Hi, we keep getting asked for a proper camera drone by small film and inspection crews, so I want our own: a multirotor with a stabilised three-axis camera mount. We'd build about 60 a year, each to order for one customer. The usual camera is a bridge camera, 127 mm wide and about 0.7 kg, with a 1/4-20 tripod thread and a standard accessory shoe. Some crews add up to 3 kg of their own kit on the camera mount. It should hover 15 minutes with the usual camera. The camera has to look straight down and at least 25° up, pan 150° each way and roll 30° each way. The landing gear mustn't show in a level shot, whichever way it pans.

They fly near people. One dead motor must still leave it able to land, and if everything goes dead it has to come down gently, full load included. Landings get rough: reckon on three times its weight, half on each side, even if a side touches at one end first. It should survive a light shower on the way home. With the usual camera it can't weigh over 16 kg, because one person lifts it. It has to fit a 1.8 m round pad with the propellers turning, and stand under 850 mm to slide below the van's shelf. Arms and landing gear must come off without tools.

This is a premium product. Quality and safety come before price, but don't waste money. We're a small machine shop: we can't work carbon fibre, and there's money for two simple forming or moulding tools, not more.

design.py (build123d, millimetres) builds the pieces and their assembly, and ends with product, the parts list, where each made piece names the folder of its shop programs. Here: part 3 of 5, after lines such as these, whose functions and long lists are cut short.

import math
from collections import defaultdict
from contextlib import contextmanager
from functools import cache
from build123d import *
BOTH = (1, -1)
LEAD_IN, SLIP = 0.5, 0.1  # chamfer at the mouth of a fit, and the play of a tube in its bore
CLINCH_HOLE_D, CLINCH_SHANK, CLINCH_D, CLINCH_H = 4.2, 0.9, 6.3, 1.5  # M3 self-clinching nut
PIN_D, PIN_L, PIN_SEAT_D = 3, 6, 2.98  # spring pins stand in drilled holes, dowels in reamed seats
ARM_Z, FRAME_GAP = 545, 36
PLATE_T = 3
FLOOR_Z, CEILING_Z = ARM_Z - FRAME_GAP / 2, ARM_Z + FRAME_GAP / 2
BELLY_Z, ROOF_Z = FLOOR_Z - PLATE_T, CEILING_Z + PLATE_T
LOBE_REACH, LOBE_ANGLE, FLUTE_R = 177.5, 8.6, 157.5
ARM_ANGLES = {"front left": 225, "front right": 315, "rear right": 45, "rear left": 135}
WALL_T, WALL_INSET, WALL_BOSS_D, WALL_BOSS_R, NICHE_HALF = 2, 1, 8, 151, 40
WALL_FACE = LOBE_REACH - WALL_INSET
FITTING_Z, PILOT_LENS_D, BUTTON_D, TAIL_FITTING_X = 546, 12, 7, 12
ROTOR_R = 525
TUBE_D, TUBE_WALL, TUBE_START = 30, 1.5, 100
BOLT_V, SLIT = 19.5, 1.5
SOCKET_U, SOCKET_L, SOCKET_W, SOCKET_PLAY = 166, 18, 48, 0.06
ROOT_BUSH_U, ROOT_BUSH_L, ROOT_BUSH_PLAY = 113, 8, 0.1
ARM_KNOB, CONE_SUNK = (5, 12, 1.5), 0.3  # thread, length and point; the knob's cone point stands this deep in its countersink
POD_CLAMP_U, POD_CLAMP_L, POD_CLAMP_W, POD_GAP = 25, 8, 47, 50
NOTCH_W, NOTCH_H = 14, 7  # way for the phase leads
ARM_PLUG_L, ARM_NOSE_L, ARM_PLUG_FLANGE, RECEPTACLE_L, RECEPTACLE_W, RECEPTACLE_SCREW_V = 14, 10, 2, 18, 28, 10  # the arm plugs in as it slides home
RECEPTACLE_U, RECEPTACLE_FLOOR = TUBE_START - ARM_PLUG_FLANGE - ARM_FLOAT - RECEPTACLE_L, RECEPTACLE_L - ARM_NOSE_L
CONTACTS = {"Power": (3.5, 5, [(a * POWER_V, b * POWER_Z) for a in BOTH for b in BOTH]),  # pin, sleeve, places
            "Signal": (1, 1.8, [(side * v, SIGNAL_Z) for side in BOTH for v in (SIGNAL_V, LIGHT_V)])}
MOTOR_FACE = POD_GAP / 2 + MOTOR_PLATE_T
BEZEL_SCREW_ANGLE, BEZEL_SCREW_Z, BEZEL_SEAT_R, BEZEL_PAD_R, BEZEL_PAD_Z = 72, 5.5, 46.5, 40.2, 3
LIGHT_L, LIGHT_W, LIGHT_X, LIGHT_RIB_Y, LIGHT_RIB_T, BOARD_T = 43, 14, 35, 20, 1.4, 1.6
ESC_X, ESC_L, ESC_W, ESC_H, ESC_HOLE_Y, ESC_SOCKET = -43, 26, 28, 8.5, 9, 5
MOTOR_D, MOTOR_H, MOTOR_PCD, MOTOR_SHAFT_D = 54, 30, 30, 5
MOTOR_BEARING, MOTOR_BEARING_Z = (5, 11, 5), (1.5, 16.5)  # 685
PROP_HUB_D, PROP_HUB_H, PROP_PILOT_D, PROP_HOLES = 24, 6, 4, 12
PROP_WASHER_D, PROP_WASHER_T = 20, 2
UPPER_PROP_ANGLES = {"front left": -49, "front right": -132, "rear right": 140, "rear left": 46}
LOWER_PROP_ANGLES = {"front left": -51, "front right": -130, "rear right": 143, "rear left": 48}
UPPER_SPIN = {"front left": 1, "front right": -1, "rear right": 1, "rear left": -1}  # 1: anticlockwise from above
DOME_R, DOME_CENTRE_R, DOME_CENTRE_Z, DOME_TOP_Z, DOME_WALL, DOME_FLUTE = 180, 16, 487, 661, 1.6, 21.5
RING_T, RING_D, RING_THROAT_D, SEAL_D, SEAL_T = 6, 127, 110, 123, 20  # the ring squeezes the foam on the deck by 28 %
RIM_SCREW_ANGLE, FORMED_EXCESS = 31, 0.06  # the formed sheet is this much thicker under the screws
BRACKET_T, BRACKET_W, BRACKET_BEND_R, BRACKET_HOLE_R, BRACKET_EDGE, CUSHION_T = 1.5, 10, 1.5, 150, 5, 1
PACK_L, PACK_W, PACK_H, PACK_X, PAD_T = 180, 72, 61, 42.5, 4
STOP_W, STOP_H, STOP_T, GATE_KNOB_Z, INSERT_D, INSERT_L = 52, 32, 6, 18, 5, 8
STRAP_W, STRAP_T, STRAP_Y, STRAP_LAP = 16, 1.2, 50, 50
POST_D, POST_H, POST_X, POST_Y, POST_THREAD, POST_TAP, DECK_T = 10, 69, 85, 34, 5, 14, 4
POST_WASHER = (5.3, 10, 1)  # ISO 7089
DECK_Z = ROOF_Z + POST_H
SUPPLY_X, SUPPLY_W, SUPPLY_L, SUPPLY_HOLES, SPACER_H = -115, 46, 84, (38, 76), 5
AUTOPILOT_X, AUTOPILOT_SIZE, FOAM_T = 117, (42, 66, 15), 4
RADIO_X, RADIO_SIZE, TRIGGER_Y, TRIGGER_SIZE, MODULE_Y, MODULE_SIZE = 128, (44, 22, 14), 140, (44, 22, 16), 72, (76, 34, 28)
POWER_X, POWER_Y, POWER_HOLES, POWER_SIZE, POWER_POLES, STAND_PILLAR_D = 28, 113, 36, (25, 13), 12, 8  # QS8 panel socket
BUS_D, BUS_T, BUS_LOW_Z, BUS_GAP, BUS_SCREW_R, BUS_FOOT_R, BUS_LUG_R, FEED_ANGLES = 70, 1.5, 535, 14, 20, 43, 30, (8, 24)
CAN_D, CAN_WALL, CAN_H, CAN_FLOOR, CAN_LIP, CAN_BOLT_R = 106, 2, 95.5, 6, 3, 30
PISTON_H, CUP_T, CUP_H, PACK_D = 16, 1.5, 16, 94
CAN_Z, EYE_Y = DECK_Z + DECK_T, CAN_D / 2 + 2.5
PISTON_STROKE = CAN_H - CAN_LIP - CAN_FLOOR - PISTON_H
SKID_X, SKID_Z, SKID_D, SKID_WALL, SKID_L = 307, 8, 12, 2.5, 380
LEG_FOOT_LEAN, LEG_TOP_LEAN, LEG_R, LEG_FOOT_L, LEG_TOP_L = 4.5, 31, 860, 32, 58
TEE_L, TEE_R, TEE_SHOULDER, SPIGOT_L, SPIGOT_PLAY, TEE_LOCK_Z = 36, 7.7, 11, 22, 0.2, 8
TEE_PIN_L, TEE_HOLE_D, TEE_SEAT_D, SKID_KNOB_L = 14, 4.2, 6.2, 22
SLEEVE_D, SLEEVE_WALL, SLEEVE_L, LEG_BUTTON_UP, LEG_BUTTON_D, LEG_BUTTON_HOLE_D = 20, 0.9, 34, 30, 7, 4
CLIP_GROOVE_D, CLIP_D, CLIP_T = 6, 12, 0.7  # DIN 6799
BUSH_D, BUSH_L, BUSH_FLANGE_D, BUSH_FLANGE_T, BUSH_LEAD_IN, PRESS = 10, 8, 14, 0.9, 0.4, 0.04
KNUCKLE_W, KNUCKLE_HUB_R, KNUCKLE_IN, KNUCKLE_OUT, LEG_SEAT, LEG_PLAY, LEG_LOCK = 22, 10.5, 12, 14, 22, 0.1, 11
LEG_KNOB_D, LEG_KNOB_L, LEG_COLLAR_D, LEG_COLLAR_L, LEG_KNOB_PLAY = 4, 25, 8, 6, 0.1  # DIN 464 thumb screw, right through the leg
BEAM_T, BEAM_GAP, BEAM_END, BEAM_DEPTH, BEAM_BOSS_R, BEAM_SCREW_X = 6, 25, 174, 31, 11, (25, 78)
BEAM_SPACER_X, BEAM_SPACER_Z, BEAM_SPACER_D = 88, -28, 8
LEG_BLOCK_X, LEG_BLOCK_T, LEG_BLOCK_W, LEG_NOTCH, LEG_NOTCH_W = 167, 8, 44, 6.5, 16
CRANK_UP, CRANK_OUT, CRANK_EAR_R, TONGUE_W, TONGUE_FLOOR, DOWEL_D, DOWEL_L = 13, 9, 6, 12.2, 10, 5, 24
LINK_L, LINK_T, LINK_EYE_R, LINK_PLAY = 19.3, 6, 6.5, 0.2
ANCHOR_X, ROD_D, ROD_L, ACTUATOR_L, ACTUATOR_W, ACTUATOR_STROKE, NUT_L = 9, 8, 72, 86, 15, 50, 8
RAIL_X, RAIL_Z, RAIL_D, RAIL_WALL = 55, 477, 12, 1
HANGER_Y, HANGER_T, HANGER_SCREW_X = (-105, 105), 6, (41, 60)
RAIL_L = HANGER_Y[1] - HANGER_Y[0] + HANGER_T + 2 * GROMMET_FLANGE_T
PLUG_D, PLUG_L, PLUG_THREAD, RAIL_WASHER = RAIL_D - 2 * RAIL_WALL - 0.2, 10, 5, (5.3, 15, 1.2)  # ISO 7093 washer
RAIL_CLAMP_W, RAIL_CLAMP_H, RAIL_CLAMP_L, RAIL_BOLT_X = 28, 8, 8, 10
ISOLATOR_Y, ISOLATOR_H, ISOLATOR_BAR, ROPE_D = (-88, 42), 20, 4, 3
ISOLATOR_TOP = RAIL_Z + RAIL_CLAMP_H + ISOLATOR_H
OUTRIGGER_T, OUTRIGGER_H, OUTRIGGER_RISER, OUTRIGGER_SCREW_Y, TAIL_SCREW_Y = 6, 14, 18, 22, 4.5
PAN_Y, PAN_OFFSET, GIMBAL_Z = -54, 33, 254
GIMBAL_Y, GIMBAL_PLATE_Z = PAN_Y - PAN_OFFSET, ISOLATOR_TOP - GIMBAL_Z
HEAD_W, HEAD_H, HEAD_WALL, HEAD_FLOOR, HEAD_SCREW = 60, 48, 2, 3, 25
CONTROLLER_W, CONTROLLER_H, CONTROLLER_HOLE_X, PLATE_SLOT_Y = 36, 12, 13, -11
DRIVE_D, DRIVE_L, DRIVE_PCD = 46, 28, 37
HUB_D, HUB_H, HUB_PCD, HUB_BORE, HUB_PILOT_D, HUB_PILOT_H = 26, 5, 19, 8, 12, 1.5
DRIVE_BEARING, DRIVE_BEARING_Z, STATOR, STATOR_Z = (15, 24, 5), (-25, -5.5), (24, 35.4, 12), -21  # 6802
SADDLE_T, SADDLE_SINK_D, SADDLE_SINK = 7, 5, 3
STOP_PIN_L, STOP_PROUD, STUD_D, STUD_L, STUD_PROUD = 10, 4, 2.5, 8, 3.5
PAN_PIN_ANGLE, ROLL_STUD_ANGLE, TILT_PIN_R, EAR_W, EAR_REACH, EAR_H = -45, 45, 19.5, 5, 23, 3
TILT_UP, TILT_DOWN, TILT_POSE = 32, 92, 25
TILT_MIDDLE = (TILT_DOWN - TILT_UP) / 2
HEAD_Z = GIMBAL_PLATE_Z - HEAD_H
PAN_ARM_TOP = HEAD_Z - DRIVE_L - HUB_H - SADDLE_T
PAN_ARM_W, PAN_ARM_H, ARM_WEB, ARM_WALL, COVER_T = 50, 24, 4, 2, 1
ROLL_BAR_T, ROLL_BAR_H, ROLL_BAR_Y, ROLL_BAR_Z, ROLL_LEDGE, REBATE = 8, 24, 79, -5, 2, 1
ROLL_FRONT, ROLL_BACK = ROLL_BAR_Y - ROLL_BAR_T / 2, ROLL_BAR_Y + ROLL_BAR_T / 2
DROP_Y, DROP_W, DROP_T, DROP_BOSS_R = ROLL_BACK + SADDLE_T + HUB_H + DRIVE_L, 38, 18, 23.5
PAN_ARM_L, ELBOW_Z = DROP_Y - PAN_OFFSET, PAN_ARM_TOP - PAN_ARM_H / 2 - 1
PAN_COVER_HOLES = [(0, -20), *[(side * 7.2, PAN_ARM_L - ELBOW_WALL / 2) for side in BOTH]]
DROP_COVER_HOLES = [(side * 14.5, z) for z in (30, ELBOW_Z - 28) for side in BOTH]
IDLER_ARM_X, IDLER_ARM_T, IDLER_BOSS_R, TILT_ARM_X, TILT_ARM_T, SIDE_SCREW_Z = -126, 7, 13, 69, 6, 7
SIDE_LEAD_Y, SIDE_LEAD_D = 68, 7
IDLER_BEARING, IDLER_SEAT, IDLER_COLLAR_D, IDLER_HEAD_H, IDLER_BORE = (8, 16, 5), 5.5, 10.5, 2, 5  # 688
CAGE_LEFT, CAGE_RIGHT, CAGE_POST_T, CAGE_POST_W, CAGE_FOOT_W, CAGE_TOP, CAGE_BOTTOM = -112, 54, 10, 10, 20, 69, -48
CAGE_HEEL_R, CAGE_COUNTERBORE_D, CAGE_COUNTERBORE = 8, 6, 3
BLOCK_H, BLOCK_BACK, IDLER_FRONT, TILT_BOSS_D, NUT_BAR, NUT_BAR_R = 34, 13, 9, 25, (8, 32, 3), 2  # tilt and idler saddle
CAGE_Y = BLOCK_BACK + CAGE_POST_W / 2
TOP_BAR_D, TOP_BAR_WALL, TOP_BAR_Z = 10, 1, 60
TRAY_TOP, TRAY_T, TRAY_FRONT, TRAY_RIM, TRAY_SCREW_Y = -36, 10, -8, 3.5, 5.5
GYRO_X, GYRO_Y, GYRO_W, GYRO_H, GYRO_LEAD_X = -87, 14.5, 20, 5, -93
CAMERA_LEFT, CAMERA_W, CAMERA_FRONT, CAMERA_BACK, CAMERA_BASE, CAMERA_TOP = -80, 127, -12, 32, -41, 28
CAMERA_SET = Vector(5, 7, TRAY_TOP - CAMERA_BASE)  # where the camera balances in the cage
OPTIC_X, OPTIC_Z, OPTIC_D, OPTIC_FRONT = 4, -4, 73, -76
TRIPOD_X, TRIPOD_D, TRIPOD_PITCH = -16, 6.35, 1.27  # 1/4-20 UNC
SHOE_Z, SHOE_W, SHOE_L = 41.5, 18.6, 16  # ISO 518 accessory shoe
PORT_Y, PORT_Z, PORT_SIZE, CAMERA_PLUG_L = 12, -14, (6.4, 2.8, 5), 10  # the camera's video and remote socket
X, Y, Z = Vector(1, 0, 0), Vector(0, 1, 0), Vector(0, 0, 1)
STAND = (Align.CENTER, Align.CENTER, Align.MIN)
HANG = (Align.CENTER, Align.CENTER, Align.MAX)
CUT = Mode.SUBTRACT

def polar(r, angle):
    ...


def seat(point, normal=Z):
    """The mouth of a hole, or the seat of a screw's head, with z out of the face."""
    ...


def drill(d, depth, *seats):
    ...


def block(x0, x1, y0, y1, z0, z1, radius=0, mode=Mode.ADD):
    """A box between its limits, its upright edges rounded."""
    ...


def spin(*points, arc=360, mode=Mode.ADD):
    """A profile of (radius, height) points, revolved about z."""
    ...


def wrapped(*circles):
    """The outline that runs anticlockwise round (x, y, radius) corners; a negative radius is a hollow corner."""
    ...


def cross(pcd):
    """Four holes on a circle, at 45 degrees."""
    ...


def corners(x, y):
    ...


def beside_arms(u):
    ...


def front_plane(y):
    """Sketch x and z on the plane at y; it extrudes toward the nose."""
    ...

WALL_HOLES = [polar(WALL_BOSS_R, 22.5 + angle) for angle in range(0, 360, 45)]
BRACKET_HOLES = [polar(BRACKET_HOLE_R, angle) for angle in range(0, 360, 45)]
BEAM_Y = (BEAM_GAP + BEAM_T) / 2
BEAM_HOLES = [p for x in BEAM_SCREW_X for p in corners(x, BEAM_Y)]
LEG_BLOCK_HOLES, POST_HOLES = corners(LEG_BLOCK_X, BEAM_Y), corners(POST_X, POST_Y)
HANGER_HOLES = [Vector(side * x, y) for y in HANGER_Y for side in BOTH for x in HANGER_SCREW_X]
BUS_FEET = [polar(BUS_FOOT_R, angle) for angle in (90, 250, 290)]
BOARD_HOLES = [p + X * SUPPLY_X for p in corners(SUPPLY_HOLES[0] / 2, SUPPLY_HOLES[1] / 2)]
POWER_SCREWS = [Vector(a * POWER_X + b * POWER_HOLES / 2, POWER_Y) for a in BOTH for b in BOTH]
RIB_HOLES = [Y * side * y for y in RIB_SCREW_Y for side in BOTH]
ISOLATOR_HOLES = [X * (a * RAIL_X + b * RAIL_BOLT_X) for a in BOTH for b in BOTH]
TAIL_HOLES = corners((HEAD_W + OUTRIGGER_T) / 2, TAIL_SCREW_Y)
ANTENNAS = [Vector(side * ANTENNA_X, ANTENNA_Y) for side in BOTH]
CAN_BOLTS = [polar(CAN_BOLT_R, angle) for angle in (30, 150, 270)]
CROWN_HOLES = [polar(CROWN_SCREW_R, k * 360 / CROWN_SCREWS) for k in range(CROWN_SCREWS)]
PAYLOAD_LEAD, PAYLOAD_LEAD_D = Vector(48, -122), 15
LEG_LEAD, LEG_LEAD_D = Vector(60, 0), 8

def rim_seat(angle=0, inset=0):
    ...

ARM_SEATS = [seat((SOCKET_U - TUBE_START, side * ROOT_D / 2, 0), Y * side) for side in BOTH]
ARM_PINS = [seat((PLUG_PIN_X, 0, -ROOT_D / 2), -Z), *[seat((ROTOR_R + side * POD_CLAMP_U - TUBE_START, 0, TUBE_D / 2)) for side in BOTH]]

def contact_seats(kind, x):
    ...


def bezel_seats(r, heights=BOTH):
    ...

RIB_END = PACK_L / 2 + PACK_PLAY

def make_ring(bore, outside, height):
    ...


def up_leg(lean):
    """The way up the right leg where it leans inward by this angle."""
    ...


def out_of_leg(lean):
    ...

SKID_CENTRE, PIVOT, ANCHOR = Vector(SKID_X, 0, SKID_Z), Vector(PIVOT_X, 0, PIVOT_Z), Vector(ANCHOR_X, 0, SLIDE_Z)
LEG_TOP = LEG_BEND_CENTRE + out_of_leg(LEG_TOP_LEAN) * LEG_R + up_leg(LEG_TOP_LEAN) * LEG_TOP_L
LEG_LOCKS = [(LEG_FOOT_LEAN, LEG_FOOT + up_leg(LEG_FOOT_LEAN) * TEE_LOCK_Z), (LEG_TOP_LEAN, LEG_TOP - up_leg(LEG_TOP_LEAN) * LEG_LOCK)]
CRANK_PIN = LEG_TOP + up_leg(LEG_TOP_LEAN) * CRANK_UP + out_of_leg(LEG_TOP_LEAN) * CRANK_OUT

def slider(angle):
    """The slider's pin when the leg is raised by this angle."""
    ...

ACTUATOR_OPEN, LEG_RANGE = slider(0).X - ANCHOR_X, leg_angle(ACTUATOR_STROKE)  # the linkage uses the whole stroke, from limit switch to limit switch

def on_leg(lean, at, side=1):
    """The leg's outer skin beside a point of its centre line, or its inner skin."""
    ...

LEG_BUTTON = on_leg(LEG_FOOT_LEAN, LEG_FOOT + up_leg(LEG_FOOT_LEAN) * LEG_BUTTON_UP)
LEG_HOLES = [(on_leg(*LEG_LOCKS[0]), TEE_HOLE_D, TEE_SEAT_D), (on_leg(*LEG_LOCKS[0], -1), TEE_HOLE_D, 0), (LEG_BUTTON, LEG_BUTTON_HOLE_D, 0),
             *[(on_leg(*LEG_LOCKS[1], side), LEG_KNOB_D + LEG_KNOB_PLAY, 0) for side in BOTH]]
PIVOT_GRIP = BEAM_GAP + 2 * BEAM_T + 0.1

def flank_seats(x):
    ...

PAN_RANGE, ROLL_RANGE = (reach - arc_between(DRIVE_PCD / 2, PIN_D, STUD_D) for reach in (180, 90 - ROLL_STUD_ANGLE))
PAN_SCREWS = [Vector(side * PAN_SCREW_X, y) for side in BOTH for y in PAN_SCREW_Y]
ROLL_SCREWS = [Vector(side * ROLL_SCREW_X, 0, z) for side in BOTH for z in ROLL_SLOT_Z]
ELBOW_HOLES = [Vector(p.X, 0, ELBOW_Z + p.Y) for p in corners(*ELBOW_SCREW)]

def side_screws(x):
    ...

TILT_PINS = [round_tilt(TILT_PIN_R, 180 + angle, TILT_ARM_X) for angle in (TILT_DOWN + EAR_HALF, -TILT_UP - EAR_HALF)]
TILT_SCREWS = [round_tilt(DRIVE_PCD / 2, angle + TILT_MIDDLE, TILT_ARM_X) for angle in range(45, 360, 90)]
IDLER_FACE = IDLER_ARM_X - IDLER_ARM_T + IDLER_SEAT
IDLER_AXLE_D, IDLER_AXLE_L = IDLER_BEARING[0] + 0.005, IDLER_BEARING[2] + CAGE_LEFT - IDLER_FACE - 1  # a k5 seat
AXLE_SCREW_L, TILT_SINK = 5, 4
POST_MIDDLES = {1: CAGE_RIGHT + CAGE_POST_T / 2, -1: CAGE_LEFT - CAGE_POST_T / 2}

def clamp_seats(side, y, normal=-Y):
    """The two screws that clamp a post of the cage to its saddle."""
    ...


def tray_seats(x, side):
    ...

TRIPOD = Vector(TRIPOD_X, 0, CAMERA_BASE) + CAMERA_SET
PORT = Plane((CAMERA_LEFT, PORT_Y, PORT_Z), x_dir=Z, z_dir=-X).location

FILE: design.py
@cache
def make_camera():
    right = CAMERA_LEFT + CAMERA_W
    with BuildPart() as shell:
        block(CAMERA_LEFT, right, CAMERA_FRONT, CAMERA_BACK, CAMERA_BASE, CAMERA_TOP, 9)
        fillet(shell.edges().group_by(Axis.Z)[-1], 7)
    with BuildPart() as grip:
        block(CAMERA_LEFT + 0.5, CAMERA_LEFT + 33, CAMERA_FRONT - 32, CAMERA_FRONT + 20, CAMERA_BASE, CAMERA_TOP - 4, 14)
        fillet(grip.edges().group_by(Axis.Z)[-1], 9)
    with BuildPart() as finder:
        with BuildSketch(front_plane(CAMERA_BACK + 2)):
            add(wrapped((OPTIC_X + 28, 14, 12), (OPTIC_X + 10, 37, 8), (OPTIC_X - 10, 37, 8), (OPTIC_X - 28, 14, 12)))
        extrude(amount=72)
        fillet(finder.edges().group_by(Axis.Y)[0], 5)
    with BuildPart() as barrel:
        r, length = OPTIC_D / 2, CAMERA_FRONT - OPTIC_FRONT
        spin((0, -2), (r, -2), (r, 28), (r - 1.5, 29), (r - 1.5, 31), (r - 0.5, 32), (r - 0.5, 50), (r - 3, 53), (r - 3, 58), (r - 5, 60), (r - 7.5, 60), (r - 7.5, 57), (r - 9, 57),
             (r - 9, length), (r - 12, length), (r - 14, length - 3), (17, length - 4), (17, length - 5.65), (18, length - 6), (18, length - 8), (0, length - 8))
    with BuildPart() as camera:
        add([shell.part, grip.part, finder.part])
        with Locations(seat((OPTIC_X, CAMERA_FRONT, OPTIC_Z), -Y)):
            add(barrel.part)
        with Locations((CAMERA_LEFT + 23, 12, CAMERA_TOP - 1)):  # mode dial
            Cylinder(10.5, 9, align=STAND)
        with Locations((CAMERA_LEFT + 16.5, CAMERA_FRONT - 17, CAMERA_TOP - 6)):  # shutter button in its zoom ring
            Cylinder(7.5, 4, align=STAND)
            Cylinder(4.5, 6, align=STAND)
        with Locations(*[(CAMERA_LEFT + x, CAMERA_FRONT + 7, CAMERA_TOP - 3) for x in (13, 24, 39)]):
            Cylinder(2.5, 4.5, align=STAND)
        block(OPTIC_X - 14, OPTIC_X + 14, CAMERA_BACK - 2, CAMERA_BACK + 10, 21, SHOE_Z - 2, 4)  # eyecup
        block(OPTIC_X - 42, right - 8, CAMERA_BACK - 2, CAMERA_BACK + 4, CAMERA_BASE + 4, 16, 1)  # screen
        block(OPTIC_X - SHOE_W / 2, OPTIC_X + SHOE_W / 2, -SHOE_L / 2 - 4, CAMERA_BACK + 3, SHOE_Z, SHOE_Z + 2, mode=CUT)
        block(OPTIC_X - 6.8, OPTIC_X + 6.8, -SHOE_L / 2 - 4, CAMERA_BACK + 3, SHOE_Z, SHOE_Z + 9, mode=CUT)
        drill(TRIPOD_D, 6.5, seat((TRIPOD_X, 0, CAMERA_BASE), -Z))
        with Locations(PORT):
            Box(*PORT_SIZE, align=HANG, mode=CUT)
    return camera.part


@cache
def make_camera_plug():
    width, height, depth = PORT_SIZE
    with BuildPart() as plug:
        Box(width + PRESS, height + PRESS, depth, align=HANG)
        block(-width / 2 - 2, width / 2 + 2, -height / 2 - 2, height / 2 + 2, 0, CAMERA_PLUG_L, 1.5)
    return plug.part


@cache
def make_front_lens():
    with BuildPart() as lens:
        with BuildSketch(Plane.XZ):
            with BuildLine():
                Polyline((0, 5), (0, 0), (18, 0), (18, 2))
                RadiusArc((18, 2), (0, 5), -55.5)
            make_face()
        revolve(axis=Axis.Z)
    return lens.part


# ---------------------------------------------------------------- standard parts
# Metric screws and knobs that have no lock nut carry a nylon locking patch on their thread
HEADS = {("Cap", 2.5): (4.5, 2.5, 2), ("Cap", 3): (5.5, 3, 2.5), ("Cap", 5): (8.5, 5, 4), ("Button", 2.5): (4.7, 1.4, 1.5), ("Button", 3): (5.7, 1.65, 2), ("Button", 4): (7.6, 2.2, 2.5),
         ("Button", 5): (9.5, 2.75, 3), ("Tapping", 2.2): (4.2, 1.8, 1.4), ("Tapping", 2.9): (5.5, 2.4, 2)}


@cache
def make_screw(kind, d, length):
    head, high, key = HEADS[kind, d]
    r, tip = head / 2, (0.8 * d, 0.1 * d) if kind == "Tapping" else (0.12 * d, 0.38 * d)
    crown = {"Cap": [(r, 0.9 * high), (0.91 * r, high)], "Button": [(r, 0.15 * high), (0.88 * r, 0.45 * high), (0.68 * r, 0.78 * high), (0.45 * r, high)],
             "Tapping": [(r, 0.58 * high), (0.65 * r, high)]}[kind]
    with BuildPart() as screw:
        spin((0, -length), (tip[1], -length), (d / 2, tip[0] - length), (d / 2, 0), (r, 0), *crown, (0, high))
        with BuildSketch(Plane.XY.offset(high)):
            if kind == "Tapping":
                Rectangle(1.3 * key, 0.3 * key)
                Rectangle(0.3 * key, 1.3 * key)
            else:
                RegularPolygon(key / 2, 6, major_radius=False)
        extrude(amount=-0.55 * high, mode=CUT)
    return screw.part


@cache
def make_knurled_screw(d, length, head, high, collar=0, point=0.4, cone=0):
    """point: the length of its tip's 90 degree cone; cone: that of a cone under its head."""
    r, top = head / 2, collar + cone
    with BuildPart() as screw:
        neck = [(d, 0), (d, collar)] if collar else [(d / 2 + cone, cone)] if cone else []
        spin((0, -length), (d / 2 - point, -length), (d / 2, point - length), (d / 2, 0), *neck, (r - 0.6, top), (r, top + 0.6), (r, top + high - 1), (r - 1, top + high), (0, top + high))
        drill(1.2, high, *[seat(polar(r + 0.2, angle) + Z * (top + high)) for angle in range(0, 360, 30)])
    return screw.part


@cache
def make_nut():
    with BuildPart() as nut:
        with BuildSketch():
            RegularPolygon(3.5, 6, major_radius=False)
            Circle(2, mode=CUT)
        extrude(amount=3.2)
    return nut.part


@cache
def make_lock_nut():
    with BuildPart() as nut:
        with BuildSketch():
            RegularPolygon(2.75, 6, major_radius=False)
        extrude(amount=2.4)
        spin((0, 2.4), (2.6, 2.4), (2.2, 4), (0, 4))
        drill(3, 4, seat(Z * 4))
    return nut.part


@cache
def make_clinch_nut():
    with BuildPart() as nut:
        spin((1.5, -CLINCH_SHANK), (CLINCH_HOLE_D / 2, -CLINCH_SHANK), (CLINCH_HOLE_D / 2, 0), (CLINCH_D / 2, 0), (CLINCH_D / 2, CLINCH_H), (1.5, CLINCH_H))
    return nut.part


@cache
def make_insert():
    with BuildPart() as insert:
        spin((2, 0), (INSERT_D / 2, 0), (INSERT_D / 2, -INSERT_L), (2, -INSERT_L))
    return insert.part


@cache
def make_board_spacer():
    with BuildPart() as spacer:
        with BuildSketch():
            RegularPolygon(2.75, 6, major_radius=False)
            Circle(1.6, mode=CUT)
        extrude(amount=SPACER_H)
    return spacer.part


@cache
def make_set_screw(d, length):
    with BuildPart() as screw:
        spin((0, -length), (d / 3, -length), (d / 2, d / 6 - length), (d / 2, 0), (0, 0))
        with BuildSketch():
            RegularPolygon(d / 4, 6, major_radius=False)
        extrude(amount=-2, mode=CUT)
    return screw.part


@cache
def make_dowel(d, length):
    r, end = d / 2, d / 10
    with BuildPart() as dowel:
        spin((0, 0), (r - end, 0), (r, end), (r, length - end), (r - end, length), (0, length))
    return dowel.part


def make_spring_pin(length):
    """As it sits in its hole, its slit shut."""
    return make_ring(PIN_D - 1.2, PIN_D, length)


@cache
def make_e_clip():
    with BuildPart() as clip:
        with BuildSketch():
            Circle(CLIP_D / 2)
            Circle(CLIP_GROOVE_D / 2, mode=CUT)
            Polygon((0, 0), (CLIP_D, -CLIP_D * 0.6), (CLIP_D, CLIP_D * 0.6), align=None, mode=CUT)
            Rectangle(CLIP_D, CLIP_GROOVE_D * 0.88, align=(Align.MIN, Align.CENTER), mode=CUT)
        extrude(amount=CLIP_T)
    return clip.part


def make_inner_ring(size):
    bore, outside, width = size
    return make_ring(bore, bore + 0.32 * (outside - bore), width)


def make_outer_ring(size):
    bore, outside, width = size
    return make_ring(bore + 0.32 * (outside - bore) + 0.2, outside, width)


# ---------------------------------------------------------------- places of the copies, in the order of assembly
places, bodies, joins, joints, drives, loops, stops, cables = defaultdict(list), {"frame": []}, [], [], [], [], [], []
benches = [[]]  # the steps of the product, and of the groups that are being built aside
FLIP = Rot(180, 0, 0)
PAN, GIMBAL = Pos(0, PAN_Y, GIMBAL_Z), Pos(0, GIMBAL_Y, GIMBAL_Z)
CAGE = GIMBAL * Rot(-TILT_POSE, 0, 0)
LEG_FRAMES = {"right": Location(), "left": Rot(0, 0, 180)}
SCREW_NAMES = {"Cap": "Cap screw M", "Button": "Button screw M", "Tapping": "Tapping screw "}


def arm_frame(arm):
    return Rot(0, 0, ARM_ANGLES[arm]) * Pos(0, 0, ARM_Z)


def point_of(frame, point=(0, 0, 0)):
    return (frame * Pos(Vector(point))).position


def way_of(frame, way):
    return [round(v, 6) for v in (point_of(frame, way) - frame.position).normalized()]


def copy_of(piece, place, body):
    places[piece].append(place)
    bodies.setdefault(body, []).append(f"{piece}-{len(places[piece])}")
    return bodies[body][-1]


def fit(piece, *spots, way=Z, travel=40, body="frame"):
    """Puts copies of a piece in their places, each from the given way in its own frame."""
    names, batches = [copy_of(piece, place, body) for place in spots], defaultdict(list)
    for name, place in zip(names, spots):
        batches[tuple(way_of(place, way))].append(name)
    benches[-1] += [{"put": batch, "from": list(start), "travel": travel} for start, batch in batches.items()]
    return names[0] if len(names) == 1 else names


def fit_unit(parts, way, travel=50):
    """Puts the (piece, place, body) parts of one bought unit in one step."""
    names = [copy_of(*part) for part in parts]
    benches[-1].append({"put": names, "from": way, "travel": travel})
    return names


def screw(kind, d, length, *seats, body="frame", bright=False):
    name = f"{SCREW_NAMES[kind]}{d}x{length}"
    return fit(f"Bright {name[0].lower()}{name[1:]}" if bright else name, *seats, travel=length + 2, body=body)


@contextmanager
def aside(name, way, travel):
    benches.append([])
    yield
    steps = benches.pop()
    benches[-1] += [{"group": name, "steps": steps}, {"put": ["@" + name], "from": list(way), "travel": travel}]


def level(points, z, normal=Z):
    return [seat(Vector(p) + Z * z, normal) for p in points]


def hinge(name, on, moves, at, axis, **more):
    joints.append({"name": name, "type": "hinge", "on": on, "moves": moves, "at": list(at), "axis": list(axis), **more})


def bearings(name, frame, heights, fixed, turning):
    return [(f"{name} {ring} ring", frame * Pos(0, 0, z), body) for z in heights for ring, body in (("outer", fixed), ("inner", turning))]


def spring_pin(mouth, length, *pieces, body="frame"):
    """Driven in until it is flush with the mouth of its hole."""
    pin = fit(f"Spring pin {PIN_D}x{length}", mouth * FLIP, way=-Z, travel=length + 4, body=body)
    joins.extend([pin, piece, "press"] for piece in pieces)


def knob_seat(mouth, knob):
    """The head of a cone-point knob whose point bears in the countersink at mouth."""
    _, length, point = knob
    return mouth * Pos(Z * (length - point - CONE_SUNK))


def rotor_frame(arm, side):
    """On the motor's mounting face, turned with its propeller; side 1 is the upper rotor."""
    angle = (UPPER_PROP_ANGLES if side > 0 else LOWER_PROP_ANGLES)[arm]
    return Pos(point_of(arm_frame(arm), (ROTOR_R, 0, 0))) * Rot(0, 0, angle) * (Location() if side > 0 else FLIP) * Pos(0, 0, MOTOR_FACE)


def rotor_name(arm, side):
    return f"{arm} {'upper' if side > 0 else 'lower'} rotor"

def build_arm(arm):
    frame, hand = arm_frame(arm), "CCW" if UPPER_SPIN[arm] > 0 else "CW"
    pod, root = frame * Pos(ROTOR_R, 0, 0), frame * Pos(TUBE_START, 0, 0)

    def connector(housing, contact, u, x, way):
        place = frame * Pos(u, 0, 0)
        return fit_unit([(f"{housing} {hand}", place, "frame"), *[(f"{kind} {contact}", place * s, "frame") for kind in CONTACTS for s in contact_seats(kind, x)]], way_of(frame, way), 40)[0]

    receptacle = connector("Arm receptacle", "sleeve", RECEPTACLE_U, RECEPTACLE_FLOOR, Z)
    screw("Button", 3, 8, *[frame * seat((RECEPTACLE_U + 4, side * RECEPTACLE_SCREW_V, BELLY_Z - ARM_Z), -Z) for side in BOTH])
    with aside(f"{arm} arm", way_of(frame, X), 105):
        arm_tube = fit("Arm tube", root)
        plug = connector("Arm plug", "pin", TUBE_START, ARM_PLUG_L, -X)
        joins.extend([[plug, arm_tube, "glue"], [plug, receptacle, "press"]])
        spring_pin(root * ARM_PINS[0] * Pos(Z * -LEAD_IN / 2), PIN_L, arm_tube)
        joins.extend([liner, arm_tube, "press"] for liner in fit("Lead liner", *[pod * Pos(ESC_X, 0, 0) * half for half in (Location(), FLIP)], travel=10))
        for side in (-1, 1):
            clamp = fit("Pod clamp", pod * Pos(side * POD_CLAMP_U, 0, 0) * Rot(0, 0, 180), way=-X, travel=70)
            joins.append([clamp, arm_tube, "clamp"])
            spring_pin(pod * Pos(side * POD_CLAMP_U, 0, POD_GAP / 2 - NOTCH_H), PIN_L, clamp)
        fit("Pod shell", pod * FLIP)
        fit("Light board", pod * Plane((LIGHT_X, 0, 0), x_dir=Y, z_dir=X).location, way=Y)
        fit("Pod shell", pod)
        for side, half in ((1, pod), (-1, pod * FLIP)):
            rotor, face, under = rotor_name(arm, side), half * Pos(0, 0, MOTOR_FACE), half * Pos(0, 0, POD_GAP / 2)
            with aside(f"{rotor} drive", Z * side, 30):
                fit("Motor plate", under)
                motor = fit_unit([("Motor stator", face, "frame"), ("Motor bell", rotor_frame(arm, side), rotor), ("Motor winding", face, "frame"),
                                  *bearings("Motor bearing", face, MOTOR_BEARING_Z, "frame", rotor)], list(Z * side))
                screw("Button", 3, 8, *[under * seat(p, -Z) for p in cross(MOTOR_PCD)])
                fit("Speed controller", under * Pos(ESC_X, 0, 0), way=-Z)
                screw("Button", 2.5, 6, *[face * Pos(ESC_X, k * ESC_HOLE_Y, 0) for k in BOTH])
            hinge(rotor, "frame", rotor, face.position, Z * side * UPPER_SPIN[arm])
            drives.append({"joint": rotor, "by": motor[:2], "rated": 0.7, "peak": 1.2, "speed": 30000, "brake": False})
        screw("Cap", 3, 60, *[pod * s for s in level(corners(POD_CLAMP_U, BOLT_V), MOTOR_FACE)])
        fit("Lock nut M3", *[pod * s for s in level(corners(POD_CLAMP_U, BOLT_V), -MOTOR_FACE, -Z)], travel=10)
        with aside(f"{arm} light", way_of(pod, X), 40):
            fit("Light bezel", pod)
            fit("Light lens", pod, way=-X)
        screw("Tapping", 2.2, 6.5, *[pod * s for s in bezel_seats(BEZEL_SEAT_R)], bright=True)
    fit("Arm lock knob", root * knob_seat(ARM_SEATS[UPPER_SPIN[arm] < 0], ARM_KNOB), travel=15)


def build_frame():
    plate = fit("Lower plate", Pos(0, 0, BELLY_Z))
    fit("Arm socket", *[arm_frame(arm) * Pos(SOCKET_U, 0, 0) * (Location() if UPPER_SPIN[arm] > 0 else FLIP) for arm in ARM_ANGLES], way=X)  # knobs toward nose and tail
    screw("Button", 3, 10, *level(beside_arms(SOCKET_U), BELLY_Z, -Z), bright=True)
    with aside("retracts", -Z, 40):
        fit("Retract beam", Pos(0, BEAM_Y, BELLY_Z))
        spacers = [Vector(side * BEAM_SPACER_X, 0, BELLY_Z + BEAM_SPACER_Z) for side in BOTH]
        fit("Beam spacer", *[seat(p + Y * BEAM_GAP / 2, -Y) for p in spacers])
        fit("Retract beam", Pos(0, -BEAM_Y, BELLY_Z), way=-Y)
        screw("Button", 3, 14, *[seat(p + Y * k * (BEAM_GAP / 2 + BEAM_T), Y * k) for p in spacers for k in BOTH])
        for side in LEG_FRAMES:
            build_retract(side)
    screw("Cap", 3, 10, *level(BEAM_HOLES, FLOOR_Z))
    grommets = {}
    for side in BOTH:
        for y, out in zip(HANGER_Y, (-1, 1)):
            centre = Vector(side * RAIL_X, y, RAIL_Z)
            with aside(f"hanger {side} {out}", -Z, 20):
                hanger = fit("Rail hanger", Pos(centre) * Rot(0, 0, 90 - 90 * side))
                grommets[side, out] = fit("Rail grommet", seat(centre + Y * out * HANGER_T / 2, Y * out), travel=12)
            joins.append([grommets[side, out], hanger, "press"])
    screw("Cap", 3, 10, *level(HANGER_HOLES, FLOOR_Z))
    fit("Antenna", *level(ANTENNAS, BELLY_Z), way=-Z, travel=15)
    fit("Panel nut", *level(ANTENNAS, FLOOR_Z), travel=10)
    for grommet, spots in (("Payload grommet", [PAYLOAD_LEAD]), ("Leg grommet", [LEG_LEAD, -LEG_LEAD])):
        joins.extend([fit(grommet, spot, travel=10), plate, "press"] for spot in level(spots, FLOOR_Z))
    with aside("power bus", Z, 40):
        fit("Bus carrier", Pos(0, 0, FLOOR_Z))
        fit("Bus plate", Pos(0, 0, BUS_LOW_Z), way=-Z)
        screw("Tapping", 2.9, 9.5, *pair(X * BUS_SCREW_R, BUS_LOW_Z, -Z))
        bus_top = BUS_LOW_Z + 2 * BUS_T + BUS_GAP
        with aside("plus plate", Z, 40):
            bus = fit("Bus plate", Pos(0, 0, bus_top - BUS_T))
            fuse_places = [Rot(0, 0, angle) * Pos(polar(BUS_D / 2, side * 8) + Z * bus_top) for angle in ARM_ANGLES.values() for side in BOTH]
            joins.extend([fuse, bus, "glue"] for fuse in fit("Motor fuse", *fuse_places, travel=10))  # soldered
        screw("Tapping", 2.9, 9.5, *pair(Y * BUS_SCREW_R, bus_top))
    screw("Tapping", 2.9, 9.5, *level(BUS_FEET, BELLY_Z, -Z))
    for unit, x, y in (("Power module", 0, MODULE_Y), ("Control radio", RADIO_X, 0), ("Video transmitter", -RADIO_X, 0), ("Parachute trigger", 0, TRIGGER_Y)):
        joins.append([fit(unit, Pos(x, y, FLOOR_Z)), plate, "glue"])  # adhesive foam tape, which peels off
    fit("Socket stand", *[Pos(side * POWER_X, POWER_Y, FLOOR_Z) for side in BOTH])
    screw("Tapping", 2.9, 9.5, *level(POWER_SCREWS, BELLY_Z, -Z))
    sockets = fit("Power socket", *[Pos(side * POWER_X, POWER_Y, ROOF_Z) for side in BOTH])
    screw("Tapping", 2.9, 9.5, *level(POWER_SCREWS, ROOF_Z + PLATE_T))
    for arm in ARM_ANGLES:
        fit("Root bush", arm_frame(arm) * Pos(ROOT_BUSH_U, 0, 0))
        build_arm(arm)
    fit("Side wall", *[Rot(0, 0, angle) * Pos(0, 0, FLOOR_Z) for angle in (0, 180)])
    for wall, angle, fittings in (("Nose wall", 270, [("Pilot camera", "Lens ring", 0)]),
                                  ("Tail wall", 90, [("Arming button", "Panel nut", TAIL_FITTING_X), ("Safety plug", "Panel nut", -TAIL_FITTING_X)])):
        with aside(wall.lower(), Z, 50):
            fit(wall, Rot(0, 0, angle) * Pos(0, 0, FLOOR_Z))
            for unit, nut, y in fittings:
                inside = Rot(0, 0, angle) * Plane((WALL_FACE - WALL_T, y, FITTING_Z), x_dir=Y, z_dir=X).location
                fit(unit, inside, way=-Z, travel=15)
                fit(nut, inside * Pos(0, 0, WALL_T), travel=10)
    screw("Tapping", 2.9, 9.5, *level(WALL_HOLES, BELLY_Z, -Z))
    fit("Leg block", *pair(X * LEG_BLOCK_X, FLOOR_Z))
    fit("Frame spacer", *level(POST_HOLES, FLOOR_Z))
    with aside("upper plate", Z, 60):
        upper = fit("Upper plate", Pos(0, 0, CEILING_Z))
        for hole, angle in zip(BRACKET_HOLES, range(0, 360, 45)):
            with aside(f"canopy bracket {angle}", Z, 30):
                bracket = fit("Canopy bracket", Rot(0, 0, angle) * Pos(0, 0, ROOF_Z))
                nuts = fit("Clinch nut M3", seat(hole + Z * (ROOF_Z + BRACKET_T)), rim_seat(angle, DOME_WALL + CUSHION_T + BRACKET_T) * FLIP, travel=5)
                joins.extend([nut, bracket, "press"] for nut in nuts)
                joins.append([fit("Canopy cushion", rim_seat(angle, DOME_WALL + CUSHION_T), travel=10), bracket, "glue"])
        screw("Button", 3, 6, *level(BRACKET_HOLES, CEILING_Z, -Z))
        with aside("battery rib", Z, 30):
            rib = fit("Battery rib", Pos(0, 0, ROOF_Z))
            joins.append([fit("Insert M4x8", seat((0, -RIB_END, ROOF_Z + GATE_KNOB_Z), -Y), travel=12), rib, "press"])
        screw("Tapping", 2.9, 9.5, *level(RIB_HOLES, CEILING_Z, -Z))
        fit("Board spacer", *level(BOARD_HOLES, ROOF_Z))
        fit("Supply board", Pos(SUPPLY_X, 0, ROOF_Z + SPACER_H))
        screw("Button", 3, 16, *level(BOARD_HOLES, ROOF_Z + SPACER_H + BOARD_T))
        fit("Lock nut M3", *level(BOARD_HOLES, CEILING_Z, -Z), travel=10)
        below = upper
        for unit, z in (("Autopilot foam", 0), ("Autopilot", FOAM_T), ("Satellite receiver", FOAM_T + AUTOPILOT_SIZE[2])):
            joins.append([below, below := fit(unit, Pos(AUTOPILOT_X, 0, ROOF_Z + z)), "glue"])  # adhesive foam tape, which peels off
        foams = [*fit("Battery pad", *pair(X * PACK_X, ROOF_Z)), fit("Canopy gasket", Pos(0, 0, ROOF_Z))]
        joins.extend([foam, upper, "glue"] for foam in foams)
        straps = [copy_of("Battery strap", Pos(0, side * STRAP_Y, CEILING_Z), "frame") for side in BOTH]
        benches[-1] += [{"put": [strap], "in_place": "threaded"} for strap in straps]
    screw("Button", 3, 10, *level(beside_arms(SOCKET_U), ROOF_Z), bright=True)
    screw("Tapping", 2.9, 9.5, *level(WALL_HOLES, ROOF_Z))
    screw("Cap", 3, 50, *level([*beside_arms(ROOT_BUSH_U), *LEG_BLOCK_HOLES], ROOF_Z))
    fit("Lock nut M3", *level(beside_arms(ROOT_BUSH_U), BELLY_Z, -Z), travel=12)
    fit("Deck post", *level(POST_HOLES, ROOF_Z))
    fit("Washer M5", *level(POST_HOLES, BELLY_Z, -Z), travel=10)
    screw("Cap", POST_THREAD, 55, *level(POST_HOLES, BELLY_Z - POST_WASHER[2], -Z))
    return sockets, straps, grommets


def build_retract(side):
    frame, leg, rod, link = LEG_FRAMES[side], f"{side} leg", f"{side} push rod", f"{side} link"
    across = lambda origin, y, way: frame * seat(origin + Y * y, Y * way)
    front, outside, slide = -1 if side == "right" else 1, BEAM_GAP / 2 + BEAM_T, slider(0)
    along = (CRANK_PIN - slide).normalized()

    def pin(at, head, body="frame"):
        fit("Pivot pin", across(at, head * outside, -head), way=-Z, travel=45, body=body)
        fit("Pivot clip", frame * Plane(at + Y * head * (outside - PIVOT_GRIP), x_dir=Z, z_dir=Y * -head).location, way=-X, travel=15, body=body)

    actuator = fit_unit([("Actuator case", frame * Pos(ANCHOR), "frame"), ("Actuator rod", frame * Pos(slide), rod)], list(Z))
    pin(ANCHOR, -front)  # it draws out toward the tail, clear of the gimbal
    with aside(f"{side} knuckle", -Z, 70):
        knuckle = fit("Knuckle", frame * Pos(PIVOT), body=leg)
        joins.extend([bush, knuckle, "press"] for bush in fit("Pivot bush", *[across(PIVOT, k * KNUCKLE_W / 2, -k) for k in BOTH], way=-Z, travel=12, body=leg))
        dowel = fit("Crank dowel", across(CRANK_PIN, -DOWEL_L / 2, 1), way=-Z, travel=26, body=link)
        for k in BOTH:
            beside = Plane(slide + Y * k * (TONGUE_W / 2 + LINK_PLAY + LINK_T / 2), x_dir=along, z_dir=along.cross(Y))
            joins.append([dowel, fit("Retract link", frame * beside.location, way=Y * k, travel=12, body=link), "press"])
    for k in BOTH:
        fit("Wave washer", frame * Plane(PIVOT + Y * k * (KNUCKLE_W / 2 + BUSH_FLANGE_T), x_dir=Z, z_dir=Y * k).location, way=-X, travel=25)
    pin(PIVOT, front)
    blocks = {end: fit("Slide block", frame * Pos(slide + Y * k * BEAM_Y), way=Y * k, travel=12, body=f"{side} {end} slide block") for end, k in (("rear", -front), ("front", front))}
    pin(slide, front, rod)
    axis = way_of(frame, -Y)
    hinge(leg, "frame", leg, point_of(frame, PIVOT), axis, range=[0, LEG_RANGE])
    joints.append({"name": rod, "type": "slide", "on": "frame", "moves": rod, "at": list(point_of(frame, slide)), "axis": way_of(frame, X), "range": [-ACTUATOR_STROKE, 0],
                   "holds_by": actuator})
    hinge(link, rod, link, point_of(frame, slide), axis, range=[0, 65])
    for end in blocks:  # free on the slider's pin, and kept upright by its slot
        hinge(f"{side} {end} slide block", rod, f"{side} {end} slide block", point_of(frame, slide), axis, range=[-0.5, 0.5])
    loops.append({"between": [link, leg], "at": list(point_of(frame, CRANK_PIN)), "axis": axis})
    stops.extend({"joint": rod, "at": at, "between": actuator[::-1]} for at in (0, -ACTUATOR_STROKE))  # the ends of the actuator's own stroke
    # 350 N on a lever of 17 mm or more, less friction. It needs no brake: the lead screw locks itself
    drives.append({"joint": leg, "by": actuator, "rated": 4, "peak": 4.5, "speed": 16, "brake": False})


def build_leg(side):
    frame, leg, up = LEG_FRAMES[side], f"{side} leg", up_leg(LEG_TOP_LEAN)
    foot = frame * Plane(SKID_CENTRE, x_dir=out_of_leg(LEG_FOOT_LEAN), z_dir=up_leg(LEG_FOOT_LEAN)).location
    with aside(f"{side} undercarriage", way_of(frame, -up), 30):
        shank = fit("Leg", frame, body=leg)
        sleeve = Plane(LEG_TOP - up * (LEG_SEAT + SLEEVE_L), x_dir=up, z_dir=Y).location
        joins.append([fit("Leg sleeve", frame * sleeve, way=X, travel=LEG_TOP_L + 2, body=leg), shank, "glue"])
        joins.append([fit("Leg button", frame * LEG_BUTTON, travel=8, body=leg), shank, "press"])
        with aside(f"{side} skid", way_of(foot, -Z), 30):
            skid = fit("Skid", foot * Rot(0, 0, 90) * Pos(-SKID_L / 2, 0, 0), body=leg)
            tee = fit("Skid tee", foot, way=Y, travel=SKID_L / 2 + TEE_L, body=leg)
            joins.append([tee, skid, "glue"])
            spring_pin(foot * seat(X * TEE_PIN_L / 2, X), TEE_PIN_L, skid, body=leg)
            joins.extend([cap, skid, "press"] for cap in fit("Skid cap", *[foot * seat(Y * k * SKID_L / 2, Y * k) for k in BOTH], travel=25, body=leg))
        fit("Skid knob", frame * LEG_HOLES[0][0] * Pos(Z * (4 - TEE_SEAT_D) / 2), travel=SKID_KNOB_L + 3, body=leg)
        fit("Bright nut M4", frame * LEG_HOLES[1][0], travel=10, body=leg)
    # The knob's shank is a cross pin that keeps the leg from turning, and its collar presses the leg against the knuckle's inner wall.
    fit("Leg knob", frame * on_leg(*LEG_LOCKS[1]), travel=LEG_KNOB_L + LEG_COLLAR_L + 3, body=leg)


def gimbal_motor(joint, face, fixed, way, hub=None):
    """face: the motor's front face, with z toward its hub; hub: the same, turned with the driven link."""
    motor = fit_unit([("Gimbal motor case", face, fixed), ("Gimbal motor rotor", hub or face, joint), ("Gimbal motor stator", face * Pos(0, 0, STATOR_Z), fixed),
                      ("Gimbal encoder", face * Pos(0, 0, -26.8), fixed), *bearings("Gimbal bearing", face, DRIVE_BEARING_Z, fixed, joint)], list(way), 20)
    drives.append({"joint": joint, "by": motor[:2], "rated": 0.3, "peak": 0.6, "speed": 90, "brake": False})


def stop_pin(face, piece, body):
    """A dowel that stands out of this face of the piece."""
    pin = fit("Stop pin", face * Pos(Z * (STOP_PROUD - STOP_PIN_L)), travel=STOP_PIN_L, body=body)
    joins.append([pin, piece, "press"])
    return pin


def stop_stud(face, angle, body):
    """A set screw that stands out of one of a gimbal motor's front holes."""
    return fit("Stop stud", face * Pos(polar(DRIVE_PCD / 2, angle) + Z * STUD_PROUD), travel=STUD_L, body=body)


def build_mount():
    """The head with the pan motor, its outriggers, the isolators and their clamps."""
    top, face = GIMBAL_PLATE_Z + PLATE_T, PAN * Pos(0, 0, HEAD_Z - DRIVE_L) * FLIP
    fit("Gimbal plate", PAN * Pos(0, 0, GIMBAL_PLATE_Z))
    fit("Gimbal controller", PAN * Pos(0, 0, GIMBAL_PLATE_Z), way=-Z)
    screw("Button", 2.5, 6, *[PAN * Pos(side * CONTROLLER_HOLE_X, 0, top) for side in BOTH])
    with aside("gimbal head", -Z, 30):
        fit("Gimbal head", PAN * Pos(0, 0, HEAD_Z))
        gimbal_motor("pan", face, "frame", -Z)
        screw("Cap", 2.5, 8, *[PAN * s for s in level(cross(DRIVE_PCD), HEAD_Z + HEAD_FLOOR)])
        stud = stop_stud(face, 180 - PAN_PIN_ANGLE, "frame")
    screw("Button", 3, 10, *[PAN * s for s in level(corners(HEAD_SCREW, HEAD_SCREW), top)])
    for side in BOTH:
        fit("Outrigger", PAN * Pos(side * (HEAD_W + OUTRIGGER_T) / 2, 0, HEAD_Z), way=X * side, travel=15)
    screw("Button", 3, 12, *[PAN * Pos(Z * HEAD_Z) * s for s in flank_seats(HEAD_W / 2 + OUTRIGGER_T)], bright=True)
    fit("Tail plate", Pos(0, ISOLATOR_Y[1], ISOLATOR_TOP))
    screw("Button", 3, 10, *level([p + Y * ISOLATOR_Y[1] for p in TAIL_HOLES], ISOLATOR_TOP + PLATE_T))
    fit("Isolator", *[Pos(side * RAIL_X, y, ISOLATOR_TOP - ISOLATOR_H) for side in BOTH for y in ISOLATOR_Y], way=-Z)
    screw("Button", 3, 6, *level([p + Y * y for p in ISOLATOR_HOLES for y in ISOLATOR_Y], ISOLATOR_TOP + PLATE_T))
    clamps = {}
    for side in BOTH:
        on_rail = [Pos(side * RAIL_X, y, RAIL_Z) * Rot(0, 0, 90) for y in ISOLATOR_Y]
        clamps[side] = fit("Rail clamp", *on_rail, way=-Z)
        screw("Cap", 3, 20, *[place * seat((0, k * RAIL_BOLT_X, -RAIL_CLAMP_H), -Z) for place in on_rail for k in BOTH])
    return stud, clamps


def build_rails(clamps, grommets):
    """Each rail slides in from the tail, through its hangers and the gimbal's eased clamps."""
    for side in BOTH:
        ends = [seat((side * RAIL_X, (sum(HANGER_Y) + out * RAIL_L) / 2, RAIL_Z), Y * out) for out in (-1, 1)]
        with aside(f"rail {side}", Y, RAIL_L + 5):
            rail = fit("Rail", Pos(ends[0].position) * Rot(0, 0, 90))
            joins.extend([plug, rail, "glue"] for plug in fit("Rail plug", *[end * FLIP for end in ends], way=-Z, travel=14))
        joins.extend([clamp, rail, "clamp"] for clamp in clamps[side])
        joins.extend([grommets[side, out], rail, "press"] for out in BOTH)
        fit("Rail washer", *ends, travel=10)
        screw("Button", PLUG_THREAD, 10, *[end * Pos(Z * RAIL_WASHER[2]) for end in ends], bright=True)


def build_pan(stud):
    """Pan saddle and arm, and the drop arm with the roll motor and its saddle."""
    at = lambda point, normal: GIMBAL * seat(point, normal)
    bottom, hub = PAN_ARM_TOP - PAN_ARM_H - COVER_T, PAN * Pos(0, 0, PAN_ARM_TOP + SADDLE_T)
    with aside("pan saddle", -Z, 20):
        saddle = fit("Pan saddle", PAN * Pos(0, 0, PAN_ARM_TOP), body="pan")
        pin = stop_pin(hub * Pos(polar(DRIVE_PCD / 2, PAN_PIN_ANGLE)), saddle, "pan")
        joins.append([fit("Hub liner", PAN * Pos(0, 0, PAN_ARM_TOP), way=-Z, travel=10, body="pan"), saddle, "press"])
    screw("Cap", 2.5, 8, *[PAN * s for s in level(cross(HUB_PCD), PAN_ARM_TOP + SADDLE_SINK, -Z)], body="pan")
    pan_arm = fit("Pan arm", PAN, way=-Z, body="pan")
    screw("Button", 4, 10, *[PAN * s for s in level(PAN_SCREWS, PAN_ARM_TOP - ARM_WEB, -Z)], body="pan")
    fit("Pan cover", PAN * Pos(0, 0, bottom), way=-Z, body="pan")
    screw("Button", 2.5, 5, *[PAN * s for s in level(PAN_COVER_HOLES, bottom, -Z)], body="pan")
    hinge("pan", "frame", "pan", PAN.position, Z, range=[-PAN_RANGE, PAN_RANGE])
    stops.extend({"joint": "pan", "at": side * PAN_RANGE, "between": [pin, stud]} for side in BOTH)
    face = GIMBAL * front_plane(DROP_Y - DRIVE_L).location
    with aside("drop arm", Y, 30):
        fit("Drop arm", GIMBAL, body="pan")
        gimbal_motor("roll", face, "pan", -Y)
        screw("Cap", 2.5, 8, *[at((p.X, DROP_Y + ARM_WEB, p.Y), Y) for p in cross(DRIVE_PCD)], body="pan")
        studs = {side: stop_stud(face, 90 - side * (90 - ROLL_STUD_ANGLE), "pan") for side in BOTH}
    screw("Cap", 3, 10, *[at(p + Y * (DROP_Y + ARM_WEB), Y) for p in ELBOW_HOLES], body="pan")
    joins.append([fit("Elbow grommet", at((0, DROP_Y + ARM_WEB, ELBOW_Z), Y), travel=18, body="pan"), pan_arm, "press"])
    back = DROP_Y + DROP_T + COVER_T
    fit("Drop cover", GIMBAL * front_plane(back).location, way=-Z, body="pan")
    screw("Button", 2.5, 5, *[at((x, back, z), Y) for x, z in DROP_COVER_HOLES], body="pan")
    with aside("roll saddle", -Y, 20):
        saddle = fit("Roll saddle", GIMBAL, body="roll")
        pin = stop_pin(at((0, ROLL_BACK + SADDLE_T, DRIVE_PCD / 2), Y), saddle, "roll")
        joins.append([fit("Hub liner", at(Y * ROLL_BACK, Y), way=-Z, travel=10, body="roll"), saddle, "press"])
    screw("Cap", 2.5, 8, *[at((p.X, ROLL_BACK + SADDLE_SINK, p.Y), -Y) for p in cross(HUB_PCD)], body="roll")
    hinge("roll", "pan", "roll", GIMBAL.position, Y, range=[-ROLL_RANGE, ROLL_RANGE])
    stops.extend({"joint": "roll", "at": side * ROLL_RANGE, "between": [pin, studs[side]]} for side in BOTH)


def build_cage():
    """Roll frame, tilt drive, cage and camera. The posts' clamp screws are tightened last, when the idler bearing has lined its saddle up."""
    at = lambda point, normal: GIMBAL * seat(point, normal)
    caged = lambda point, normal: CAGE * seat(point, normal)
    posts = {1: CAGE * Pos(CAGE_RIGHT, CAGE_Y, 0), -1: CAGE * Pos(CAGE_LEFT, CAGE_Y, 0) * Rot(0, 0, 180)}
    line = lambda x, normal, arm: joins.append([fit("Lead grommet", at((x, SIDE_LEAD_Y, ROLL_BAR_Z), normal), travel=12, body="roll"), arm, "press"])

    def clamp_post(side, front, length):
        fit("Nut bar", CAGE * Plane((POST_MIDDLES[side], BLOCK_BACK + CAGE_POST_W, 0), x_dir=X, z_dir=Y).location, travel=10, body="tilt")
        screw("Cap", 3, length, *[CAGE * s for s in clamp_seats(side, -front)], body="tilt", bright=True)

    fit("Roll bar", GIMBAL, way=-Y, body="roll")
    screw("Button", 4, 14, *[at(p + Y * ROLL_FRONT, -Y) for p in ROLL_SCREWS], body="roll")
    with aside("tilt drive", X, 30):
        tilt_arm = fit("Tilt arm", GIMBAL, body="roll")
        line(TILT_ARM_X + TILT_ARM_T, X, tilt_arm)
        pins = [stop_pin(at(p, -X), tilt_arm, "roll") for p in TILT_PINS]
        face = Plane(X * (TILT_ARM_X + TILT_ARM_T), x_dir=Y, z_dir=-X).location
        gimbal_motor("tilt", GIMBAL * Rot(TILT_MIDDLE, 0, 0) * face, "roll", X, CAGE * face)
        screw("Button", 2.5, 10, *[at(p, -X) for p in TILT_SCREWS], body="roll")
    screw("Button", 3, 12, *[at(p, X) for p in side_screws(TILT_ARM_X + TILT_ARM_T)], body="roll", bright=True)
    saddle = fit("Tilt saddle", CAGE, way=-X, body="tilt")
    screw("Cap", 2.5, 16, *[caged((CAGE_RIGHT + TILT_SINK, p.X, p.Y), -X) for p in cross(HUB_PCD)], body="tilt")
    fit("Cage post", posts[1], way=-X, body="tilt")
    clamp_post(1, BLOCK_BACK, 40)
    tray = fit("Camera tray", CAGE, way=-X, body="tilt")
    screw("Button", 3, 14, *[posts[1] * s for s in tray_seats(CAGE_POST_T - CAGE_COUNTERBORE, 1)], body="tilt")
    joins.append([fit("Gyro", CAGE * Pos(GYRO_X, GYRO_Y, TRAY_TOP - TRAY_T + 2), way=-Z, body="tilt"), tray, "glue"])  # adhesive foam tape, which peels off
    shoe = Vector(OPTIC_X + CAMERA_SET.X, CAGE_Y, TOP_BAR_Z)
    fit("Top bar", CAGE * Pos(CAGE_LEFT - CAGE_POST_T, CAGE_Y, TOP_BAR_Z), way=-X, body="tilt")
    fit("Shoe clamp", CAGE * Pos(shoe), way=-X, travel=150, body="tilt")
    fit("Cage post", posts[-1], way=X, body="tilt")
    screw("Button", 3, 14, *[posts[-1] * s for s in tray_seats(CAGE_POST_T - CAGE_COUNTERBORE, 1)], body="tilt")
    reach = TOP_BAR_D / 2 + 5  # these three bear on the top bar with their tips
    screw("Button", 3, 5, *[caged((x, CAGE_Y, TOP_BAR_Z + reach), Z) for x in POST_MIDDLES.values()], caged(shoe - Y * reach, -Y), body="tilt", bright=True)
    fit("Idler saddle", CAGE, way=-Y, body="tilt")
    clamp_post(-1, IDLER_FRONT, 35)
    with aside("idler", -X, 20):
        arm = fit("Idler arm", GIMBAL, body="roll")
        line(IDLER_ARM_X - IDLER_ARM_T, -X, arm)
        outer, inner = fit_unit(bearings("Idler bearing", at(X * IDLER_FACE, -X), (0,), "roll", "tilt"), list(-X), 12)
    screw("Button", 3, 12, *[at(p, -X) for p in side_screws(IDLER_ARM_X - IDLER_ARM_T)], body="roll", bright=True)
    axle = fit("Idler axle", at(X * (IDLER_FACE - IDLER_BEARING[2]), X), way=-Z, travel=25, body="tilt")
    joins.extend([[outer, arm, "press"], [axle, inner, "press"]])
    fit("Set screw M3x5", caged((POST_MIDDLES[-1], -IDLER_AXLE_D / 2 - AXLE_SCREW_L, 0), -Y), travel=8, body="tilt")
    held = CAGE * Pos(CAMERA_SET)
    camera, _ = fit_unit([("Camera", held, "tilt"), ("Camera lens", held * seat((OPTIC_X, OPTIC_FRONT + 8, OPTIC_Z), -Y), "tilt")], way_of(CAGE, -Y), 80)
    fit("Camera screw", caged(TRIPOD - Z * TRAY_T, -Z), travel=18, body="tilt")
    joins.append([fit("Camera plug", held * PORT, travel=8, body="tilt"), camera, "press"])  # a mated connector, pulled by hand
    ends = (TILT_POSE + TILT_DOWN, TILT_POSE - TILT_UP)
    hinge("tilt", "roll", "tilt", GIMBAL.position, X, range=sorted(ends))
    stops.extend({"joint": "tilt", "at": end, "between": [saddle, pin]} for end, pin in zip(ends, pins))

def build_top(sockets, straps):
    """Parachute, batteries and canopy."""
    can, piston_z = Pos(0, 0, CAN_Z), CAN_FLOOR + PISTON_H
    with aside("parachute", Z, 40):
        unit = fit_unit([("Parachute canister", can, "frame"), ("Parachute piston", can * Pos(0, 0, CAN_FLOOR), "parachute"), ("Gas generator", can, "frame"),
                         ("Parachute cup", can * Pos(0, 0, piston_z), "parachute"), ("Parachute pack", can * Pos(0, 0, piston_z + CUP_T), "parachute"),
                         ("Parachute cap", can * Pos(0, 0, CAN_H), "parachute")], list(Z))
        joins.append([fit("Crown seal", can, way=-Z), unit[0], "glue"])
        fit("Parachute deck", Pos(0, 0, DECK_Z), way=-Z)
        screw("Button", 4, 8, *level(CAN_BOLTS, DECK_Z, -Z))
    screw("Button", POST_THREAD, 16, *level(POST_HOLES, CAN_Z))
    joints.append({"name": "parachute", "type": "slide", "on": "frame", "moves": "parachute", "at": [0, 0, CAN_Z], "axis": list(Z), "range": [0, PISTON_STROKE],
                   "holds_by": "load"})  # about 1 kN of gas force, once
    stops.extend({"joint": "parachute", "at": at, "between": unit[:2]} for at in (0, PISTON_STROKE))
    packs = fit("Battery", *[Pos(side * PACK_X, 0, ROOF_Z + PAD_T) for side in BOTH], way=-Y, travel=PACK_L + LOBE_REACH - PACK_L / 2)
    fit("Battery gate", Pos(0, -RIB_END, ROOF_Z), way=-Y, travel=15)
    fit("Gate knob", seat((0, -RIB_END - STOP_T, ROOF_Z + GATE_KNOB_Z), -Y), travel=15)
    for side, socket, strap in zip(BOTH, sockets, straps):
        joins.extend([strap, pack, "tie"] for pack in packs)  # a hook-and-loop strap drawn tight
        joins.append([fit("Battery plug", Pos(side * POWER_X, POWER_Y, ROOF_Z), travel=15), socket, "press"])  # a mated connector, pulled by hand
    with aside("canopy", Z, 180):
        fit("Canopy", Location())
        fit("Crown ring", Pos(0, 0, DOME_TOP_Z - DOME_WALL - RING_T), way=-Z, travel=100)
        screw("Tapping", 2.2, 6.5, *level(CROWN_HOLES, DOME_TOP_Z + FORMED_EXCESS))
    screw("Button", 3, 6, *[rim_seat(angle, -FORMED_EXCESS) for angle in range(0, 360, 45)], bright=True)


def build_propellers():
    for arm in ARM_ANGLES:
        for side in BOTH:
            rotor, hub = rotor_name(arm, side), rotor_frame(arm, side) * Pos(0, 0, MOTOR_H + PROP_HUB_H / 2)
            name = f"{'Upper' if side > 0 else 'Lower'} propeller {'CCW' if side * UPPER_SPIN[arm] > 0 else 'CW'}"
            fit(name, hub if side > 0 else hub * FLIP, way=Z * side, travel=20, body=rotor)
            fit("Propeller washer", hub * Pos(0, 0, PROP_HUB_H / 2) * Rot(0, 0, 90), travel=10, body=rotor)
            screw("Button", 3, 14, *[hub * Pos(0, k * PROP_HOLES / 2, PROP_HUB_H / 2 + PROP_WASHER_T) for k in BOTH], body=rotor)


def build():
    sockets, straps, grommets = build_frame()
    for side in LEG_FRAMES:
        build_leg(side)
    with aside("gimbal", -Z, 80):
        stud, clamps = build_mount()
        build_pan(stud)
        build_cage()
    build_rails(clamps, grommets)
    build_top(sockets, straps)
    build_propellers()


# ---------------------------------------------------------------- wiring
RED, BLACK, GREY = "#c8201e rubber", "black rubber", "#8a8a8a rubber"


def run(d, *points, body="frame", frame=Location()):
    """A stretch of cable along straight lines, its corners rounded to a little over three diameters."""
    points = [point_of(frame, p) for p in points]
    ways = [(b - a).normalized() for a, b in zip(points, points[1:])]
    through = [(points[0], ways[0])]
    for corner, before, after in zip(points[1:], ways, ways[1:]):
        back = 3.2 * d * math.tan(math.radians(before.get_angle(after)) / 2)
        through += [(corner - before * back, before), (corner + after * back, after)]
    through.append((points[-1], ways[-1]))
    return [[body, list(p), list(way)] for k, (p, way) in enumerate(through) if k == 0 or (p - through[k - 1][0]).length > 0.3]


def cable(d, finish, *stretches):
    cables.append({"d": d, "finish": finish, "through": [entry for stretch in stretches for entry in stretch]})


def lead(d, finish, *points, **where):
    cable(d, finish, run(d, *points, **where))


def twisted(frame, angle, r=9.5, start=172, end=400, sweep_angle=1000):
    """A lead's three turns inside an arm: they give the slack with which a motor plate lifts far enough to be unplugged."""
    steps, lag = 12, (1080 - sweep_angle) / 2
    on = lambda k: Rot(angle + lag + sweep_angle * k / steps, 0, 0) * Pos(start + (end - start) * k / steps, r, 0)
    return [["frame", list((frame * on(k)).position), way_of(frame * on(k), (end - start, 0, r * math.radians(sweep_angle)))] for k in range(steps + 1)]


def twin(d, *points, **where):
    """A red and a black core side by side."""
    for finish, side in zip((RED, BLACK), BOTH):
        lead(d, finish, *[Vector(p) + (X + Y + Z) * side * 0.4 * d for p in points], **where)
